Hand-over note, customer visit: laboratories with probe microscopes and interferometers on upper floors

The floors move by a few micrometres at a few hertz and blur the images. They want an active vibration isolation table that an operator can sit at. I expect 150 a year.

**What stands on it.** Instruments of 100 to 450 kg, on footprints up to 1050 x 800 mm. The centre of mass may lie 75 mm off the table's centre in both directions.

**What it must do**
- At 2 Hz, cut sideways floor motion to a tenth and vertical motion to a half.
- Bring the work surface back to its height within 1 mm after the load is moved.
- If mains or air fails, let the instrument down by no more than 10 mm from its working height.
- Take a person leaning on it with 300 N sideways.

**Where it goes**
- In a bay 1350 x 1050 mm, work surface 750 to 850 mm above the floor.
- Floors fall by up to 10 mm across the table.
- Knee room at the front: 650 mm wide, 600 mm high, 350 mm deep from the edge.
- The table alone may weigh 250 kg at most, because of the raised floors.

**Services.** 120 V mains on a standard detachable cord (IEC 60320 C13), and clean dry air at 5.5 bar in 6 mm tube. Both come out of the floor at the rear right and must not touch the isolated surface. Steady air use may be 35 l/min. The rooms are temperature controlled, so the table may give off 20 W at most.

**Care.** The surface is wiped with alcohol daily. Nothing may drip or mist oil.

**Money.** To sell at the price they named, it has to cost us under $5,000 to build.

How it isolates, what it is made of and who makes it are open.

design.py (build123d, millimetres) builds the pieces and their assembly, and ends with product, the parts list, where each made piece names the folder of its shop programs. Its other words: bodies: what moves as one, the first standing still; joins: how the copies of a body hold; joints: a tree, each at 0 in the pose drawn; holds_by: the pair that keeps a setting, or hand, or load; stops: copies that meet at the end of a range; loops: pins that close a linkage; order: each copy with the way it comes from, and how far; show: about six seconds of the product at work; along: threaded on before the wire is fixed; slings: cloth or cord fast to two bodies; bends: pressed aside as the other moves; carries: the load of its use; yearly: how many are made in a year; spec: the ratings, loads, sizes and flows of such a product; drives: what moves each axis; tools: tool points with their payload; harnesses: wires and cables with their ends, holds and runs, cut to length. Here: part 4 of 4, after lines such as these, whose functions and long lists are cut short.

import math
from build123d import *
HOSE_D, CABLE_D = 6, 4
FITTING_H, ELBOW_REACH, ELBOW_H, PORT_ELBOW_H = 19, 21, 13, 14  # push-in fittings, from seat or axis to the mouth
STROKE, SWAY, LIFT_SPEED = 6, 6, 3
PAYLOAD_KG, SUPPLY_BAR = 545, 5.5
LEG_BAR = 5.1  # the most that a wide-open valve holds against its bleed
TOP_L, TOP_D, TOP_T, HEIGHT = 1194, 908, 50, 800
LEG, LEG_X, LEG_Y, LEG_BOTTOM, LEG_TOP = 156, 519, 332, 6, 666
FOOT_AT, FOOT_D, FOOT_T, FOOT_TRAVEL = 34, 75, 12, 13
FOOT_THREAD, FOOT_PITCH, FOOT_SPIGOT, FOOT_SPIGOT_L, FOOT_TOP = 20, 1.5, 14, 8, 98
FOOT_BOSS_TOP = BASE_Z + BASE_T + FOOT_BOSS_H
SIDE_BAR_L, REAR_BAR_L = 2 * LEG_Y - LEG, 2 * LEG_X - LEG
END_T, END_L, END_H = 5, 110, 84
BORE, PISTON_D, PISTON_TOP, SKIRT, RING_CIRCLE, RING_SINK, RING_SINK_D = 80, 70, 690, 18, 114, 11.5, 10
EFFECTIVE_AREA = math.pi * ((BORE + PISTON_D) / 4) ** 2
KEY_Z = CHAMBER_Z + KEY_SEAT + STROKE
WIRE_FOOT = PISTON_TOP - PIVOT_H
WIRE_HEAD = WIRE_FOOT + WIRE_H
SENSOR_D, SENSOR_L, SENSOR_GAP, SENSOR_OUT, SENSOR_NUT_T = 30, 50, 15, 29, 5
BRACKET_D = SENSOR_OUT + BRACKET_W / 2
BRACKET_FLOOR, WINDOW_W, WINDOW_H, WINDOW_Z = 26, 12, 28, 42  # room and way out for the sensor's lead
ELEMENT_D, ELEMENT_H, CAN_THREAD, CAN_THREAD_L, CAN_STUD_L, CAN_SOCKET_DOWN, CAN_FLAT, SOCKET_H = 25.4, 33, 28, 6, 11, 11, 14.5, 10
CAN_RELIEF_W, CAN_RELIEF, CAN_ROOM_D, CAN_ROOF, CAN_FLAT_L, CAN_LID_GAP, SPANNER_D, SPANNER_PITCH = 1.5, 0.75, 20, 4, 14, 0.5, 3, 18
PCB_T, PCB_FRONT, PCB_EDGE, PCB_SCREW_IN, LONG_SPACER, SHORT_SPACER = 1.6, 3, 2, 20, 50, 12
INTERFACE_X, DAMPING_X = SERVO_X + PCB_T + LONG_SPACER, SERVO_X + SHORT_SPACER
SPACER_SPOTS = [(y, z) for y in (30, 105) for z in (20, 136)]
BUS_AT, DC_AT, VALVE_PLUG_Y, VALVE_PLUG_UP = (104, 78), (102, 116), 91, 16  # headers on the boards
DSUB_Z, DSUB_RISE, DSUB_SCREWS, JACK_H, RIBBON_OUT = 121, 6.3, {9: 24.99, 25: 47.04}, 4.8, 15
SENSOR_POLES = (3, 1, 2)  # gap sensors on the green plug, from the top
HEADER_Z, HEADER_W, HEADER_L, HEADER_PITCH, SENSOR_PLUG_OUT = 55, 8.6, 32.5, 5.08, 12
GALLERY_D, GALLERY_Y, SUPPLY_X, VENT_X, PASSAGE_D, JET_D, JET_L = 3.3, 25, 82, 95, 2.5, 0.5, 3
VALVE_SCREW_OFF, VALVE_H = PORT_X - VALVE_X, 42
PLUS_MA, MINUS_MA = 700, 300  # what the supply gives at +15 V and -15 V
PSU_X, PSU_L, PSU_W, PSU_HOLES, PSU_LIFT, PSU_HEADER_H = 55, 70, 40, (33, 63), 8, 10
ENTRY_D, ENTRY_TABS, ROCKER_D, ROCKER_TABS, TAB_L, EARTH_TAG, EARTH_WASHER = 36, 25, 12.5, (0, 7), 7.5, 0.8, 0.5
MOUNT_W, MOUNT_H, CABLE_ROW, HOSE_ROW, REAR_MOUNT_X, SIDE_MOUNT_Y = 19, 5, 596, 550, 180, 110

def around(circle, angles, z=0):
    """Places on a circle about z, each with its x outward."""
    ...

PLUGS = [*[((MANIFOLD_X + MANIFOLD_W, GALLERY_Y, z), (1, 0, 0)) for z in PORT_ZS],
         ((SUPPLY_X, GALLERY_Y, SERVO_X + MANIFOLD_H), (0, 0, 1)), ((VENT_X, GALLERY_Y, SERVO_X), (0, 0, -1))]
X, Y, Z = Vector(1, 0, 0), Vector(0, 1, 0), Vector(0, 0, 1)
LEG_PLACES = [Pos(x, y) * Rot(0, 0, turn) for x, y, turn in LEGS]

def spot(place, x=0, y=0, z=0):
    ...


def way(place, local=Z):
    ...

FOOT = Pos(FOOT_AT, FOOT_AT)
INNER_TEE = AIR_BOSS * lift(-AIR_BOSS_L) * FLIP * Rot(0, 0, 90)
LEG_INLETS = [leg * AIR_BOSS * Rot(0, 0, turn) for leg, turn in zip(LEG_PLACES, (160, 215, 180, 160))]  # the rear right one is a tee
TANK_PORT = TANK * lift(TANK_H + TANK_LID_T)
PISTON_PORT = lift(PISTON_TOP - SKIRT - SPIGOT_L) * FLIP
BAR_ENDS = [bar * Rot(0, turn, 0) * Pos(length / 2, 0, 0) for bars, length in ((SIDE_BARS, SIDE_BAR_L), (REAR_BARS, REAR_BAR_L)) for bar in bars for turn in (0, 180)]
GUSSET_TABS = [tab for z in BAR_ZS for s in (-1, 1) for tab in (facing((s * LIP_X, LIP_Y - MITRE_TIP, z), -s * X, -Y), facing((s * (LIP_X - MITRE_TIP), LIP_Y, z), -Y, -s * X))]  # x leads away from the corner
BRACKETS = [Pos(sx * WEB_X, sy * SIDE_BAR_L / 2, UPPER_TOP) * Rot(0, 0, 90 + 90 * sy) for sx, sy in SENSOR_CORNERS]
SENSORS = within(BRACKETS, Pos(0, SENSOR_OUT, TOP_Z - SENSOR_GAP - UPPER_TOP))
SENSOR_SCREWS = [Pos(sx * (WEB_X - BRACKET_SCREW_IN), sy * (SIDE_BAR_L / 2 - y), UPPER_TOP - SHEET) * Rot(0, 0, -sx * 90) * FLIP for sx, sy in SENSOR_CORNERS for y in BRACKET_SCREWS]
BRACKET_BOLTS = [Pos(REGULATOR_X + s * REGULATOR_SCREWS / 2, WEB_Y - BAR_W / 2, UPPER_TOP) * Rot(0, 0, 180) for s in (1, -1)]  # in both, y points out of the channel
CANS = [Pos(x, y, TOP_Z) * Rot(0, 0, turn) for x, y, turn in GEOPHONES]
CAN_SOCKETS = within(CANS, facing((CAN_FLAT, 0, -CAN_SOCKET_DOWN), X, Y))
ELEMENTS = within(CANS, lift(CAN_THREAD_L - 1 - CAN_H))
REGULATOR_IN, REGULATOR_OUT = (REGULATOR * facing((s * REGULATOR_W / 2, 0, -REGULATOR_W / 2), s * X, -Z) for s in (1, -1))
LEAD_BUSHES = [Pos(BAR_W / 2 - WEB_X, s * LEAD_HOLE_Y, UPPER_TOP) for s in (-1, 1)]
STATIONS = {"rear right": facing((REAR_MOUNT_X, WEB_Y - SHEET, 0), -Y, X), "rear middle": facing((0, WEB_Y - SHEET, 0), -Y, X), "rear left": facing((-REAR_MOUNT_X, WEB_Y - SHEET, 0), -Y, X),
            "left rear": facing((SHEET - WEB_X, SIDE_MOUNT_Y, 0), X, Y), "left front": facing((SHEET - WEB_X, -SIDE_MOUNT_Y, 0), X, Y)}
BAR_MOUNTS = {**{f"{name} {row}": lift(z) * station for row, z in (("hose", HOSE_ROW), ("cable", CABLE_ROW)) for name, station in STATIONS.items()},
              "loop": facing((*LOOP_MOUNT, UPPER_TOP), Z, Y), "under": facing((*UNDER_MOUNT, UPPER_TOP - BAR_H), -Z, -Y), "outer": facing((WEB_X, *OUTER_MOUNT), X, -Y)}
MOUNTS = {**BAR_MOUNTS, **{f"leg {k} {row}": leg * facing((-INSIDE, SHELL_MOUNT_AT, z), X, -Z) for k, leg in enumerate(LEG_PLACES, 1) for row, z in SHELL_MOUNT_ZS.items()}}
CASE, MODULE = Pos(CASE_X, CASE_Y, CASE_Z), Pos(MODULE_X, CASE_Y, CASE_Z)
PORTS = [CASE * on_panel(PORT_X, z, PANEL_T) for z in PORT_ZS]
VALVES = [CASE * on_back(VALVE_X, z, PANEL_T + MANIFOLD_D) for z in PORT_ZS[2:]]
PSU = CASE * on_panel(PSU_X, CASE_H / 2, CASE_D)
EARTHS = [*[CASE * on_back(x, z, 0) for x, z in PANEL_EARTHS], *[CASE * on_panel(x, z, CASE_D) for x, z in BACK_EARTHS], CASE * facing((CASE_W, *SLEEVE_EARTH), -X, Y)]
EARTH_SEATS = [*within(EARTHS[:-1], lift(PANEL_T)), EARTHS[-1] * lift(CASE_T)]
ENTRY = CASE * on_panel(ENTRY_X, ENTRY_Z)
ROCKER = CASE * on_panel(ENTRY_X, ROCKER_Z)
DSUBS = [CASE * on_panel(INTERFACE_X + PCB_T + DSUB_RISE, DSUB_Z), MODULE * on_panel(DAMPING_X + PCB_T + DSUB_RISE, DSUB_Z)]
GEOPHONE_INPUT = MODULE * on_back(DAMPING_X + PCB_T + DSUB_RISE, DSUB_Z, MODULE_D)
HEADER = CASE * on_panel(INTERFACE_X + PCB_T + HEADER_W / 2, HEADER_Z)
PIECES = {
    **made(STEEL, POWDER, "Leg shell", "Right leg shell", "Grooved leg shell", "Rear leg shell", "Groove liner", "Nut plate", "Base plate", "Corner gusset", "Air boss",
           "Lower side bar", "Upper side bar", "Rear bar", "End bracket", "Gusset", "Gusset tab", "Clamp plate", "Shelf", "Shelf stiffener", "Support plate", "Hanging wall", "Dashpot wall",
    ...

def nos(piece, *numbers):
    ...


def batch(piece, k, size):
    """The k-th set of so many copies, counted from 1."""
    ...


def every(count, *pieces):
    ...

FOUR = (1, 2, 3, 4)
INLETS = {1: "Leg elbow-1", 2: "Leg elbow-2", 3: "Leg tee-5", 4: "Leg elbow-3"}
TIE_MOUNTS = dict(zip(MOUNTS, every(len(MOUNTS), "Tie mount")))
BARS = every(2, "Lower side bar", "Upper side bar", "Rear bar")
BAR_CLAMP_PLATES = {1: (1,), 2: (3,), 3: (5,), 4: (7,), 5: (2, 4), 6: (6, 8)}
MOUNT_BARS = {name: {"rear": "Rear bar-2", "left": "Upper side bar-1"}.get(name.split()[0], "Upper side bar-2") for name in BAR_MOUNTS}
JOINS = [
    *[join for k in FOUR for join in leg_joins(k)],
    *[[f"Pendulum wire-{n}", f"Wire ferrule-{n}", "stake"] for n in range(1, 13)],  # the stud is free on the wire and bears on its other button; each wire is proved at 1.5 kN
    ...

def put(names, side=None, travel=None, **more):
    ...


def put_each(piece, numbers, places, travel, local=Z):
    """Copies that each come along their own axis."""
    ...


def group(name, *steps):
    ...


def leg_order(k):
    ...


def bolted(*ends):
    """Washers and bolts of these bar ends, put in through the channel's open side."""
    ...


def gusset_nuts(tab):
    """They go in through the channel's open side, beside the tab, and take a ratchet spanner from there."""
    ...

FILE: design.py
def gusset_order(n):
    """A gusset is fixed to its side bar first; its other two studs enter the rear bar as the side bar goes onto its leg."""
    tabs = (2 * n - 1, 2 * n)
    return [group(f"gusset {n}", put(f"Gusset-{n}"), *put_each("Gusset tab", tabs, GUSSET_TABS, 20, -Z), *[put(batch("Gusset stud", t, 2), way(GUSSET_TABS[t - 1], -Z), 20) for t in tabs]),
            group(f"braced bar {n}", put(f"@bar {n}"), put(f"@gusset {n}", way(GUSSET_TABS[tabs[0] - 1]), 30), gusset_nuts(tabs[0]))]


FRAME_ORDER = [
    *[group(f"bar {k}", put(bar), put(nos("Clamp plate", *BAR_CLAMP_PLATES[k]), way(BAR_ENDS[2 * k - 1], X), REAR_BAR_L),
            *put_each("End bracket", (2 * k - 1, 2 * k), BAR_ENDS, END_L + 10, X),
            *[put(TIE_MOUNTS[name], path=[way(mount, 15 * Z), way(mount, -9 * Y), way(mount, 40 * Z)]) for name, mount in BAR_MOUNTS.items() if MOUNT_BARS[name] == bar])
      for k, bar in enumerate(BARS, 1)],
    *[step for n in FOUR for step in gusset_order(n)],
    put("@leg 4"), put("@bar 5", X, 30), put("@bar 6", X, 30), *bolted(9, 11), put("@leg 3", X, 30), *bolted(10, 12),
    *[put(f"@braced bar {k}", -Y, 30) for k in FOUR], *bolted(2, 3, 6, 7), *[gusset_nuts(2 * n) for n in FOUR],
    put("@leg 1", -Y, 30), *bolted(1, 5), put("@leg 2", -Y, 30), *bolted(4, 8),
    *put_each("Cable bush", (1, 2), LEAD_BUSHES, 12),
    put("Nameplate-1", -Y, 10),
    group("shelf", put("Shelf-1"), put("Shelf stiffener-1", -Z, 30), put("Tube plug-1", -X, 20), put("Tube plug-2", X, 20)),
    put("@shelf", path=[[0, 0, 40], [0, -100, 0], [1200, 0, 0]]),
]

SENSOR_ORDER = [
    put(["Left sensor bracket-1", *every(2, "Sensor bracket")], Z, 150),
    group("regulator", put("Filter regulator-1"), put("Regulator elbow-1", -X, 15), put("Regulator elbow-2", X, 15), put("Regulator bracket-1", Z, 50), put("Regulator nut-1", Z, 50)),
    *[put(f"Sensor bracket screw-{n}", path=[[0, 0, -30], way(place, 60 * Y)]) for n, place in enumerate(SENSOR_SCREWS, 1)],
    put("@regulator", Z, 150), put(every(2, "Bracket screw"), Z, 100),
    *[put(f"Bracket nut-{n}", path=[[0, 0, -20], way(bolt, 60 * Y)]) for n, bolt in enumerate(BRACKET_BOLTS, 1)],
    *[step for n in (1, 2, 3) for step in (group(f"sensor {n}", put(f"Gap sensor-{n}"), put(f"Sensor nut-{n}", Z, 30)), put(f"@sensor {n}", Z, 70))],
]

CONTROLLER_ORDER = [
    group("controller sleeve", put("Right controller shell-1"), put("Earth stud-5", X, 15), put("Controller shell-1", -X, 20),
          *[put(name, path=[[-15, 0, 0], [0, 40, 0]]) for name in ("Earth washer-5", "Earth nut-5")]),
    group("module sleeve", put("Module shell-1"), put("Module shell-2", X, 20)),
    group("valve block", put("Manifold-1"), put(every(3, "Bleed jet"), X, 20),
          *[put(f"Port plug-{n}", out, 10) for n, (_, out) in enumerate(PLUGS, 1)], put(every(5, "Port fitting"), -Y, 15),
          put(every(6, "Valve seal"), Y, 10), put(every(3, "Valve"), Y, 10), put(every(6, "Valve screw"), Y, 50),
          put("Manifold rail-1", -Z, 10), put("Manifold screw-1", -Z, 20), put("Manifold rail-2", Z, 10), put("Manifold screw-2", Z, 20)),
    group("interface card", put("Interface board-1"), put(["Link socket-1", "Sensor header-1"], X, 10)),
    group("card stack", put("Servo board-1"), put([*every(4, "Trimmer"), *every(2, "Lamp"), "Mode switch-1", "Float switch-1"], X, 10),
          put(every(2, "Board rail"), -X, 10), put(batch("Board screw", 1, 4), X, 15), put(every(4, "Long spacer"), X, 15), put(batch("Board screw", 2, 4), -X, 15),
          put("@interface card", X, 15), put(batch("Board screw", 3, 4), X, 15)),
    group("supply panel", put("Controller back-1"), put([*every(4, "Supply standoff"), *nos("Earth stud", 3, 4)], Y, 15),
          put(nos("Earth washer", 3, 4), -Y, 15), put(nos("Earth nut", 3, 4), -Y, 15), put("Power supply-1", -Y, 15), put(batch("Board screw", 4, 4), -Y, 30)),
    group("controller", put("Controller panel-1"), put(every(2, "Earth stud"), -Y, 15),
          put("Power entry-1", -Y, 50), put(every(2, "Entry screw"), -Y, 15), put(every(2, "Entry nut"), Y, 50),
          put(["Power switch-1", "Power rocker-1"], -Y, 30), put(every(2, "Earth washer"), Y, 15), put(every(2, "Earth nut"), Y, 15),
          put("@card stack", Y, 60), put(nos("Panel screw", 1, 2), -Y, 15), put(nos("Jack screw", 1, 2), -Y, 15),
          put("@valve block", Y, 220), put(nos("Panel screw", 3, 4), -Y, 15), put("@controller sleeve", Y, 200),
          put("@supply panel", Y, 45), put(batch("Panel screw", 3, 4), Y, 15), put(batch("Case foot", 1, 4), -Z, 10)),

    group("damping module", put("Damping board-1"), put(["Link socket-2", "Geophone input-1", "Lamp-3", *nos("Trimmer", 5, 6, 7), *every(3, "Monitor socket")], X, 10),
          put("Module panel-1", -Y, 30), put(nos("Jack screw", 3, 4), -Y, 15),
          *[step for n, spacers in ((1, (1, 3)), (2, (2, 4))) for step in (
              group(f"spaced rail {n}", put(f"Module rail-{n}"), put(nos("Short spacer", *spacers), X, 15)), put(f"@spaced rail {n}", -X, 30))],
          put(batch("Board screw", 5, 4), X, 30), put(nos("Module rail", 3, 4), X, 20), put(batch("Panel screw", 2, 4), -Y, 15),
          put("@module sleeve", Y, 170), put("Module back-1", Y, 15), put(batch("Panel screw", 4, 4), Y, 15), put(nos("Jack screw", 5, 6), Y, 15),
          put(batch("Case foot", 2, 4), -Z, 10)),
    put("@controller", path=[[0, 0, 5], [-300, 0, 0], [0, -600, 0]]), put("@damping module", path=[[0, 0, 5], [-300, 0, 0], [0, -600, 0]]),
    put([*every(2, "Ribbon plug"), "Sensor plug-1"], -Y, 20), put(every(4, "Plug screw"), -Y, 20),
]

TOP_ORDER = [
    group("mass plate", put("Mass plate-1"), put(every(3, "Geophone boss"), Z, 15)),
    group("top", put("Top pan-1"), put(every(4, "Pan corner"), Z, 60), *[put(layer, -Z, 60) for layer in ("Core board-1", "Core board-2", "@mass plate")],
          put("Edge seal-1", in_place="poured"), put("Bottom skin-1", -Z, 60)),
    put("@top", Z, 100),
    *[step for n in (1, 2, 3) for step in (
        group(f"geophone {n}", put(f"Geophone can-{n}"), *put_each("Geophone socket", [n], CAN_SOCKETS, 15), put(f"Geophone-{n}", -Z, 50), put(f"Geophone lid-{n}", -Z, 15)),
        put(f"@geophone {n}", -Z, 15))],
]


# ---------------------------------------------------------------- hoses and cables

# Supplies: mains 120 V AC, 0.1 A at the fused C14 inlet, through the rocker to the +15 V and -15 V supply, 12 W at most; air 5.5 bar at the regulator's open elbow.
# The supply takes any mains voltage, so the inlet's selector is not wired. The rocker breaks the live core; the detachable cord is the disconnect.
# Boards: "Low voltage" feeds the interface board, and "Board bus" the servo board from there. "Earth" bonds both panels to the inlet, and "Sleeve earth" the sleeve to the back.
# Gap sensors 1 to 3: 15 V, 20 mA loops by "Gap lead" 1 to 3 to the green plug. Geophones 1 to 3: by "Geophones" to the damping module, which "Link" feeds and reads.
# Valves 1 to 3: 12 V, 0.17 A from the interface board by "Valve leads" 1 to 3; they feed the rear pair, the front left and the front right leg by "Air" and "Right leg air".
# Each valve opens from half its current and passes 48 l/min at most; a dither of 8 mA at 260 Hz on that current takes out its hysteresis.
# In each leg a tee shares the air between "Riser" and "Tank hose": 0.6 bar float the empty top, 3.6 bar the full load.

HOSE = {"kind": "black PU hose 6x4", "d": HOSE_D}
LEAD = {"kind": "grey 2x0.25 screened flex cable", "d": CABLE_D}


def at_fitting(copy, place):
    return {"on": copy, "by": "fitting", "at": spot(place, z=FITTING_H), "out": way(place)}


def at_elbow(copy, place, height=ELBOW_H, mouth=1):
    return {"on": copy, "by": "fitting", "at": spot(place, mouth * ELBOW_REACH, 0, height), "out": way(place, mouth * X)}


def ties(names, d, aside=0):
    """Cable ties on these mounts, round a bundle d across."""
    return {name: {"tie": TIE_MOUNTS[name], "at": spot(MOUNTS[name], 0, aside, MOUNT_H + d / 2 + 0.2), "along": way(MOUNTS[name], X)} for name in names}


def through(bush):
    return [spot(bush, z=z) for z in (-10, 10)]


def hose(name, after, start, end, *via):
    holds = ties([stop for stop in via if isinstance(stop, str)], HOSE_D)
    return {"name": name, "after": after, "ends": {"a": start, "b": end}, "holds": holds, "runs": [["a", *via, "b"]], "cables": [{**HOSE, "from": "a", "to": "b"}]}


def leg_hoses(k):
    """The tee lies midway between supply chamber and piston, and feeds each through its restrictor."""
    leg = LEG_PLACES[k - 1]
    upper, lower = (at_elbow(f"Leg tee-{k}", leg * INNER_TEE, mouth=mouth) for mouth in (-1, 1))
    return [hose(f"Tank hose {k}", f"@tank {k}", upper, at_fitting(f"Tank fitting-{k}", leg * TANK_PORT),
                 242, spot(leg, 14, 53, 585), spot(leg, -25, 50, 615), f"leg {k} upper", 191, f"leg {k} lower", 178),
            hose(f"Riser {k}", f"@tank {k}", lower, at_fitting(f"Piston fitting-{k}", leg * PISTON_PORT),  # fed up the tube as the isolator goes in; its loop lets the air spring lift out
                 600, spot(leg, 28, 60, 320), spot(leg, 13, 28, 266), spot(leg, 0, 0, 330))]


REAR_SPAN, SIDE_SPAN = REAR_MOUNT_X + 1, 2 * SIDE_MOUNT_Y + 1
REAR_HOSE, LEFT_HOSE, REAR_CABLE, LEFT_CABLE = ([f"{name} {row}" for name in STATIONS if name.startswith(side)] for row in ("hose", "cable") for side in ("rear", "left"))


def along_rear(holds):
    return [holds[0], REAR_SPAN, holds[1], REAR_SPAN, holds[2]]


AIR = {
    "name": "Air", "after": "Plug screw-1",
    "ends": {**{name: at_fitting(f"Port fitting-{n}", PORTS[n - 1]) for n, name in enumerate(("input", "vent", "rear", "left"), 1)},
             "regulator": at_elbow("Regulator elbow-2", REGULATOR_OUT, PORT_ELBOW_H), "exhaust": {"by": "open", "at": [430, 215, 425], "out": [1, 0, 0]},
             "tee in": at_elbow(INLETS[3], LEG_INLETS[2], mouth=-1), "tee out": at_elbow(INLETS[3], LEG_INLETS[2]),
             "front left leg": at_elbow(INLETS[1], LEG_INLETS[0]), "rear left leg": at_elbow(INLETS[4], LEG_INLETS[3])},
    "holds": {"gather": {"at": [503, -143, 429], "along": [1, 0, 0]}, "split": {"at": [522, 115, 456], "along": [0, 1, 0]}, **ties(REAR_HOSE, 1.7 * HOSE_D), **ties(LEFT_HOSE, HOSE_D)},
    "runs": [["input", 160, [448, -86, 464], "gather"], ["vent", 155, [448, -86, 443], "gather"], ["rear", 155, [450, -97, 420], "gather"], ["left", 170, [443, -66, 376], [462, -118, 400], "gather"],
             {"via": ["gather", 284, [543, -100, 428], [535, 10, 438], "split"], "cover": "ties"},
             ["split", 360, [480, 195, 455], [425, 250, 465], [419, 330, 490], "regulator"], ["split", 160, [500, 190, 440], "exhaust"],
             ["split", 170, [550, 180, 465], [555, 225, 472], "tee in"],
             ["split", 460, [470, 200, 475], [385, 240, 510], [325, 298, 548], *along_rear(REAR_HOSE)], ["tee out", 345, [410, 248, 490], [335, 298, 546], REAR_HOSE[0]],
             [REAR_HOSE[2], 335, [-345, 280, 545], [-395, 240, 515], [-425, 255, 494], "rear left leg"],
             [REAR_HOSE[2], 430, [-350, 280, 555], [-465, 190, 550], LEFT_HOSE[0], SIDE_SPAN, LEFT_HOSE[1], 218, [-470, -180, 545], [-432, -215, 515], [-448, -238, 492], "front left leg"]],
    "cables": [{**HOSE, "from": a, "to": b} for a, b in (("regulator", "input"), ("vent", "exhaust"), ("rear", "tee in"), ("tee out", "rear left leg"), ("left", "front left leg"))],
}


def window(n):
    """Where a sensor's lead enters its bracket."""
    return spot(BRACKETS[n - 1], 0, BRACKET_D, WINDOW_Z)


def sensor_lead(n, holds, *via):
    """A gap sensor's own lead, threaded through the bars and then screwed into two poles of the green plug."""
    plug = {"on": "Sensor plug-1", "by": "ferrule", "at": spot(HEADER, 0, 2 * HEADER_PITCH * (1 - SENSOR_POLES.index(n)), SENSOR_PLUG_OUT), "out": way(HEADER), "row": [0, 0, -1], "pitch": HEADER_PITCH}
    sensor = {"on": f"Gap sensor-{n}", "by": "lead", "at": spot(SENSORS[n - 1], z=-SENSOR_L), "out": [0, 0, -1]}
    return {"name": f"Gap lead {n}", "after": "Plug screw-1", "ends": {"plug": plug, "sensor": sensor}, "holds": holds, "runs": [["plug", *via, "sensor"]],
            "cables": [{**LEAD, "from": "plug", "to": "sensor", "cores": [[f"LOOP{n}", "1", "1", "brown", 0.02], [f"GAP{n}", "2", "2", "blue", 0.02]]}]}


GAP_LEADS = [
    sensor_lead(1, ties(["under", *REAR_CABLE, *LEFT_CABLE], CABLE_D, -6.5), 312, [440, -54, 383], [472, -66, 393], [492, -68, 425], [500, -64, 480], [503, -35, 507], "under",
                478, [495, 130, 506], [420, 200, 540], [345, 285, 580], *along_rear(REAR_CABLE), 430, [-345, 280, 580], [-465, 180, 580], LEFT_CABLE[0], SIDE_SPAN, LEFT_CABLE[1],
                190, [-498, -152, 576], *through(LEAD_BUSHES[0]), window(1)),
    sensor_lead(2, ties(["outer"], CABLE_D), 328, [440, -56, 377], [475, -72, 388], [505, -74, 420], [520, -68, 490], [521, -80, 550], "outer", 165, [522, -172, 590], [520, -182, 625], window(2)),
    sensor_lead(3, ties(["under", *REAR_CABLE], CABLE_D, 6.5), 260, [440, -52, 390], [468, -60, 399], [486, -58, 424], [492, -28, 467], [492, 10, 500], "under",
                478, [485, 125, 506], [425, 205, 550], [350, 290, 588], *along_rear(REAR_CABLE), 490, [-345, 290, 590], [-440, 195, 578], *through(LEAD_BUSHES[1]), window(3)),
]

GEOPHONE_CABLES = {
    "name": "Geophones",
    "ends": {"module": {"on": "Geophone input-1", "by": "D-sub 9", "at": spot(GEOPHONE_INPUT, z=JACK_H), "out": way(GEOPHONE_INPUT), "row": [0, 0, -1]},
             **{f"geophone {n}": {"on": f"Geophone socket-{n}", "by": "M8 3", "at": spot(place, z=SOCKET_H), "out": way(place), "exit": [0, 0, -1], "keyed": "by length"}
                for n, place in enumerate(CAN_SOCKETS, 1)}},
    "holds": {**ties(REAR_CABLE, 1.7 * CABLE_D), **ties([*LEFT_CABLE, "loop"], CABLE_D)},
    "runs": [["module", 415, [352, 228, 445], [388, 220, 460], [398, 210, 510], [412, 203, 570], [455, 160, 622], "loop", 438, [462, -15, 606], [445, -75, 582], [420, -172, 584], [385, -272, 627], "geophone 2"],
             ["module", 345, [340, 226, 450], [352, 245, 480], [352, 252, 525], [330, 275, 568], [290, 303, 588], *along_rear(REAR_CABLE)],
             [REAR_CABLE[2], 485, [-340, 275, 578], [-410, 200, 565], [-450, 195, 620], "geophone 3"],
             [REAR_CABLE[2], 435, [-345, 285, 578], [-465, 185, 578], LEFT_CABLE[0], SIDE_SPAN, LEFT_CABLE[1], 275, [-470, -175, 572], [-430, -180, 600], "geophone 1"]],
    "cables": [{**LEAD, "from": "module", "to": f"geophone {n}", "cores": [[f"V{n}+", str(n), "1", "brown", 0.001], [f"V{n}-", str(n + 5), "3", "blue", 0.001]]} for n in (1, 2, 3)],
}

# The ribbon passes in front of the two upper trimmers, and is unplugged to set them.
LINK = {
    "name": "Link", "after": "Ribbon plug-1",
    "ends": {name: {"on": f"Link socket-{n}", "drawn": f"Ribbon plug-{n}", "by": "D-sub 25", "at": spot(DSUBS[n - 1], 5 * s, 0, RIBBON_OUT), "out": [s, 0, 0], "row": [0, 0, 1]}
             for n, name, s in ((1, "controller", -1), (2, "module", 1))},
    "runs": [["controller", 82, "module"]],
    "cables": [{"kind": "pink ribbon 25-way", "from": "controller", "to": "module", "amps": 0.1}],
}


def in_case(*points):
    return [spot(CASE, *point) for point in points]


def at_tab(copy, place, x, y, depth):
    return {"on": copy, "by": "spade 4.8", "at": spot(place, x, y, -depth - TAB_L), "out": [0, 1, 0]}


def at_supply(end, poles):
    return {"on": "Power supply-1", "by": f"JST VH {poles}", "at": spot(PSU, 0, end * PSU_HOLES[1] / 2, PSU_LIFT + PSU_HEADER_H), "out": [0, -1, 0], "row": [1, 0, 0]}


def at_stud(n, out):
    return {"on": f"Earth stud-{n}", "by": "ring M4", "at": spot(EARTH_SEATS[n - 1], z=EARTH_WASHER), "out": list(out), "row": way(EARTHS[n - 1])}


def spacer_tie(n, aside):
    return {"tie": f"Long spacer-{n}", "at": spot(CASE * Pos(aside), INTERFACE_X - LONG_SPACER / 2, *SPACER_SPOTS[n - 1]), "along": [1, 0, 0], "after": "@card stack"}


# The mains wires are sleeved and run midway between the two boards. Those to the back panel are long enough to be connected before it is closed.
MAINS = {
    "name": "Mains", "after": "Power switch-1",
    "ends": {"inlet L": at_tab("Power entry-1", ENTRY, 0, ENTRY_TABS, ENTRY_D), "inlet N": at_tab("Power entry-1", ENTRY, 0, 0, ENTRY_D),
             **{f"switch {n}": at_tab("Power switch-1", ROCKER, x, 0, ROCKER_D) for n, x in enumerate(ROCKER_TABS, 1)}, "supply": at_supply(-1, 3)},
    "holds": {"upper": spacer_tie(4, 4 * X - 4.9 * Y), "lower": spacer_tie(3, 8 * X + 5.6 * Z)},
    "runs": [{"via": via, "cover": "sleeve", "dressed": dressed} for via, dressed in (
        (["inlet L", 100, *in_case((40, 74, 128)), "switch 1"], False),
        (["switch 2", 83, *in_case((53, 82, 146)), "upper", 130, *in_case((31, 98, 126), (31, 92, 80), (31, 100, 36)), "lower"], True),
        (["inlet N", 86, *in_case((38, 76, 70), (31, 96, 36)), "lower"], True),
        (["lower", 122, *in_case((55, 114, 28), (72, 122, 32), (80, 128, 46), (58, 136, 52)), "supply"], False))],
    "wires": [["L", "inlet L.1", "switch 1.1", "0.75 mm2 brown", 0.1], ["L1", "switch 2.1", "supply.1", "0.75 mm2 brown", 0.1], ["N", "inlet N.1", "supply.3", "0.75 mm2 blue", 0.1]],
}

EARTH = {
    "name": "Earth", "after": "Power switch-1",
    "ends": {"inlet": at_tab("Power entry-1", ENTRY, 0, -ENTRY_TABS, ENTRY_D), "main": at_stud(1, Z), "front": at_stud(2, -X), "back": at_stud(3, -Z)},
    "holds": {"tie": spacer_tie(3, -4.2 * Z)},
    "runs": [["inlet", 110, *in_case((34, 68, 48), (26, 50, 38), (26, 16, 35)), "main"],
             ["front", 120, *in_case((33, 15, 11), (24, 60, 12), (23, 92, 13)), "tie", 155, *in_case((56, 118, 10), (88, 132, 16), (88, 178, 18)), "back"]],
    "wires": [["PE", "inlet.1", "main.1", "0.75 mm2 green-yellow"], ["PE", "front.1", "back.1", "0.75 mm2 green-yellow"]],
}

SLEEVE_BOND = {
    "name": "Sleeve earth", "after": "@controller sleeve",
    "ends": {"sleeve": at_stud(5, -Y), "back": at_stud(4, Z)},
    "runs": [["sleeve", 135, *in_case((99, 140, 100), (97, 150, 135), (90, 174, 143)), "back"]],
    "wires": [["PE", "back.1", "sleeve.1", "0.75 mm2 green-yellow"]],
}

RAIL_WIRES = [("+15V", "red", PLUS_MA), ("GND", "black", PLUS_MA / 2), ("GND", "black", PLUS_MA / 2), ("-15V", "violet", MINUS_MA)]
LOW_VOLTAGE = {
    "name": "Low voltage", "after": "Panel screw-3",
    "ends": {"supply": at_supply(1, 4), "board": {"board": "Interface board-1", "ref": "J1"}},
    "runs": [{"via": ["board", 140, *in_case((94, 112, 122), (86, 132, 142), (60, 138, 132)), "supply"], "cover": "twisted"}],
    "wires": [[net, f"supply.{pin}", f"board.{pin}", f"AWG22 {colour}", milliamps / 1000] for pin, (net, colour, milliamps) in enumerate(RAIL_WIRES, 1)],
}

BOARD_BUS = {
    "name": "Board bus", "after": "Panel screw-3",
    "ends": {name: {"board": f"{name.title()} board-1", "ref": ref, "exit": [0, 1, 0]} for name, ref in (("interface", "J2"), ("servo", "J1"))},
    "runs": [["interface", 95, "servo"]],
    "cables": [{"kind": "grey ribbon 20-way", "from": "interface", "to": "servo", "amps": 0.1}],
}


def valve_leads(n):
    valve = VALVES[n - 1]
    return {"name": f"Valve leads {n}", "after": "Panel screw-3",
            "ends": {"valve": {"on": f"Valve-{n}", "by": "lead", "at": spot(valve, z=VALVE_H), "out": way(valve), "row": [1, 0, 0], "pitch": 2.5},
                     "board": {"board": "Interface board-1", "ref": f"J{4 + n}", "keyed": "by numbered sleeves"}},
            "runs": [["valve", 55, spot(valve, 6, -VALVE_PLUG_UP / 2, VALVE_H + 20), "board"]],
            "wires": [["+15V", "board.1", "valve.1", "AWG26 red", 0.17], [f"COIL{n}", "valve.2", "board.2", "AWG26 black", 0.17]]}


def coil_leads(n):
    """The socket's own leads reach out of the can to be soldered to the geophone, and then lie in one turn above it."""
    element, socket = ELEMENTS[n - 1], CAN_SOCKETS[n - 1]
    turn = [spot(CANS[n - 1] * place) for place in around(CAN_ROOM_D - 5, range(90, 420, 60), -CAN_ROOF - 2.5)]
    return {"name": f"Coil leads {n}", "after": f"Geophone socket-{n}",
            "ends": {"coil": {"on": f"Geophone-{n}", "by": "solder", "at": spot(element, -4, 0, ELEMENT_H + 2), "out": [0, 0, 1], "row": way(element, Y), "pitch": 8},
                     "socket": {"on": f"Geophone socket-{n}", "by": "lead", "at": spot(socket, z=-5), "out": way(socket, -Z), "row": way(element, Y),
                                "pins": {pin: spot(Pos(*way(element, s * 1.7 * Y)) * socket, z=-5) for pin, s in (("1", -1), ("3", 1))}}},
            "runs": [["socket", 70, *turn, "coil"]],
            "wires": [[f"V{n}+", "coil.1", "socket.1", "AWG30 brown", 0.001], [f"V{n}-", "coil.2", "socket.3", "AWG30 blue", 0.001]]}


HARNESSES = [MAINS, EARTH, SLEEVE_BOND, LOW_VOLTAGE, BOARD_BUS, *[leads(n) for leads in (valve_leads, coil_leads) for n in (1, 2, 3)],
             *[harness for k in FOUR for harness in leg_hoses(k)], AIR, *GAP_LEADS, GEOPHONE_CABLES, LINK,
             hose("Right leg air", "Plug screw-1", at_fitting("Port fitting-5", PORTS[4]), at_elbow(INLETS[2], LEG_INLETS[1]), 315, [441, -69, 348], [438, -138, 354], [430, -224, 410])]

# ---------------------------------------------------------------- product

SPRING_FORCE = round(LEG_BAR / 10 * EFFECTIVE_AREA)  # N from one air spring
# Each valve's legs, and where they carry the top: the rear pair shares its air and acts as one spring midway.
AIR_SPRINGS = {"left": ((1,), [-LEG_X, -LEG_Y, PISTON_TOP]), "right": ((2,), [LEG_X, -LEG_Y, PISTON_TOP]), "rear": ((3, 4), [0, LEG_Y, PISTON_TOP])}
# The rear left spring has no valve of its own: air passes between the rear pair until its stroke suits the top's roll.
STROKES = {**AIR_SPRINGS, "rear left": ((4,), [-LEG_X, LEG_Y, PISTON_TOP])}


def air_flow(start, end, bore):
    return {"of": "air", "bar": SUPPLY_BAR, "in": start, "out": end, "bore": bore}


def lifts(*heights):
    return {f"{name} lift": height for name, height in zip(AIR_SPRINGS, heights)}


product = {
    "name": "Active vibration isolation table, 3 x 4 ft",
    "yearly": 150,
    "pieces": PIECES,
    "bodies": {
        "frame": [],
        "flexures": every(4, "Dashpot diaphragm"),
        "pendulums": [*every(4, "Angle plate", "Pendulum tube", "Piston", "Retainer", "Stop key", "Key nut", "Piston restrictor", "Piston fitting", "Grommet", "Dashpot arm", "Dashpot piston", "Dashpot washer"),
                      *every(4, "Arm screw", "Shoulder screw"), *every(12, "Wire stud", "Wire nut", "Wire locknut"), *every(24, "Wire washer")],
        **{f"{name} diaphragm": nos("Diaphragm", legs[0]) for name, (legs, _) in STROKES.items()},  # each rolls between its piston and the top
        "top": ["Top pan-1", "Mass plate-1", "Bottom skin-1", "Edge seal-1", *every(2, "Core board"), *every(3, "Geophone boss", "Geophone can", "Geophone lid", "Geophone", "Geophone socket"),
                *every(4, "Pan corner", "Chamber floor", "Chamber wall", "Chamber lid", "Piston ring", "Landing pad"), *every(24, "Ring screw")],
        "rocker": ["Power rocker-1"],
        **{f"foot {k}": [f"Foot pad-{k}", f"Foot screw-{k}", f"Foot clip-{k}"] for k in FOUR},
    },
    "joints": [
        {"name": "sway x", "type": "slide", "on": "frame", "moves": "flexures", "at": [0, 0, WIRE_HEAD], "axis": [1, 0, 0], "range": [-SWAY, SWAY], "holds_by": "load"},
        {"name": "sway y", "type": "slide", "on": "flexures", "moves": "pendulums", "at": [0, 0, WIRE_FOOT], "axis": [0, 1, 0], "range": [-SWAY, SWAY], "holds_by": "load"},
        *[{"name": f"{name} lift", "type": "slide", "on": "pendulums", "moves": f"{name} diaphragm", "at": at, "axis": [0, 0, 1], "range": [-STROKE, STROKE]}
          for name, (_, at) in STROKES.items()],
        # Pitch and roll follow the three lifts. The diaphragms flex to allow them
        {"name": "level", "type": "ball", "on": "rear diaphragm", "moves": "top", "at": AIR_SPRINGS["rear"][1], "axis": [0, 0, 1]},
        {"name": "power", "type": "hinge", "on": "frame", "moves": "rocker", "at": spot(ROCKER, z=1), "axis": way(ROCKER, Y), "range": [-20, 0]},
        *[{"name": f"foot {k}", "type": "screw", "on": "frame", "moves": f"foot {k}", "at": spot(leg * FOOT, z=FOOT_BOSS_TOP), "axis": [0, 0, 1], "pitch": FOOT_PITCH,
           "range": [(LEG_BOTTOM - FOOT_TRAVEL) * 360 / FOOT_PITCH, LEG_BOTTOM * 360 / FOOT_PITCH]} for k, leg in zip(FOUR, LEG_PLACES)],
    ],
    "loops": [{"between": ["top", f"{name} diaphragm"], "type": "slot", "at": at, "axis": [1, 0, 0], "along": [0, 1, 0]} for name, (_, at) in STROKES.items() if name != "rear"],
    # The diaphragms' beads are clamped at both edges, and the stops end the travel before they are taut
    "slings": [*[[name, "pendulums", "top"] for name in every(4, "Diaphragm")], *[[name, "frame", "pendulums"] for name in every(4, "Dashpot diaphragm")]],
    # The twelve spring wires carry the top, 0.54 kN each at full load. Each is fast in its wobble plate; a stud of the angle plate hangs on its lower button, and bends it aside by 1 degree at full sway.
    "bends": [list(pair) for pair in zip(every(12, "Pendulum wire"), every(12, "Wire stud"))],
    "stops": [*[{"joint": f"{name} lift", "at": at, "between": [f"{a}-{legs[0]}", f"{b}-{legs[0]}"]} for name, (legs, _) in STROKES.items()
                for at, a, b in ((-STROKE, "Landing pad", "Support plate"), (STROKE, "Chamber floor", "Stop key"))],
              *[{"joint": joint, "at": s * SWAY, "between": ["Pendulum tube-1", "Support plate-1"]} for joint in ("sway x", "sway y") for s in (1, -1)]],
    "drives": [{"joint": f"{name} lift", "by": [f"Piston-{legs[0]}", f"Diaphragm-{legs[0]}"], "rated": len(legs) * SPRING_FORCE, "peak": len(legs) * SPRING_FORCE,
                "speed": LIFT_SPEED, "brake": False} for name, (legs, _) in AIR_SPRINGS.items()],
    "show": [{"move": {"power": -20, **lifts(-STROKE, -STROKE, -STROKE)}, "seconds": 0.9}, {"move": {"power": 0}, "seconds": 0.3}, {"move": lifts(5, 5, 5), "seconds": 1.4},
             {"move": lifts(-4, 4, 0), "seconds": 0.9}, {"move": lifts(5, 5, -5), "seconds": 0.9}, {"move": {**lifts(0, 0, 0), "sway x": 5}, "seconds": 0.7},
             {"move": {"sway x": -4, "sway y": 4}, "seconds": 0.6}, {"move": {"sway x": 0, "sway y": -4}, "seconds": 0.5}, {"move": {"sway y": 0}, "seconds": 0.4}],
    "harnesses": HARNESSES,
    "joins": JOINS,
    "order": [*[step for k in FOUR for step in leg_order(k)], *FRAME_ORDER, *SENSOR_ORDER, *CONTROLLER_ORDER, *TOP_ORDER],
    "tools": [{"on": "Top pan-1", "at": [0, 0, HEIGHT], "payload_kg": PAYLOAD_KG}],
    "carries": [{"on": ["Top pan-1"], "newtons": round(PAYLOAD_KG * 9.81)}],
    "spec": {
        "size": [TOP_L, TOP_D, HEIGHT],
        "grams": 219000,
        "volts": 120, "watts": 12, "bar": SUPPLY_BAR, "range_c": [10, 35],
        "mates": [["Filter regulator-1", "G1/8"], ["Manifold-1", "G1/8"], ["Power entry-1", "IEC 60320 C14"], ["Link socket-1", "D-sub 25"], ["Monitor socket-1", "BNC"]],
        "loads": [{"on": "Top pan-1", "newtons": round(PAYLOAD_KG * 9.81), "way": [0, 0, -1]}, {"on": "Shelf-1", "newtons": 250, "way": [0, 0, -1]},
                  *[{"in": vessel, "bar": SUPPLY_BAR} for vessel in ("Chamber wall-1", "Tank tube-1", "Manifold-1")]],
        "flows": [*[air_flow(spot(PORTS[0], z=10), spot(port, z=10), 1) for port in PORTS[2:]],  # input, through a valve, to each output
                  air_flow(spot(PORTS[4], z=10), spot(PORTS[1], z=10), JET_D),  # bleed
                  *[air_flow(spot(LEG_INLETS[0], 15, 0, ELBOW_H), spot(LEG_PLACES[0] * INNER_TEE, x, 0, ELBOW_H), 2) for x in (15, -15)],
                  air_flow(*(spot(LEG_PLACES[0] * TANK_PORT, z=z) for z in (10, -30)), 3),
                  air_flow(spot(LEG_PLACES[0] * PISTON_PORT, z=10), spot(LEG_PLACES[0], 40, 0, KEY_Z + 10), 3)],
    },
}
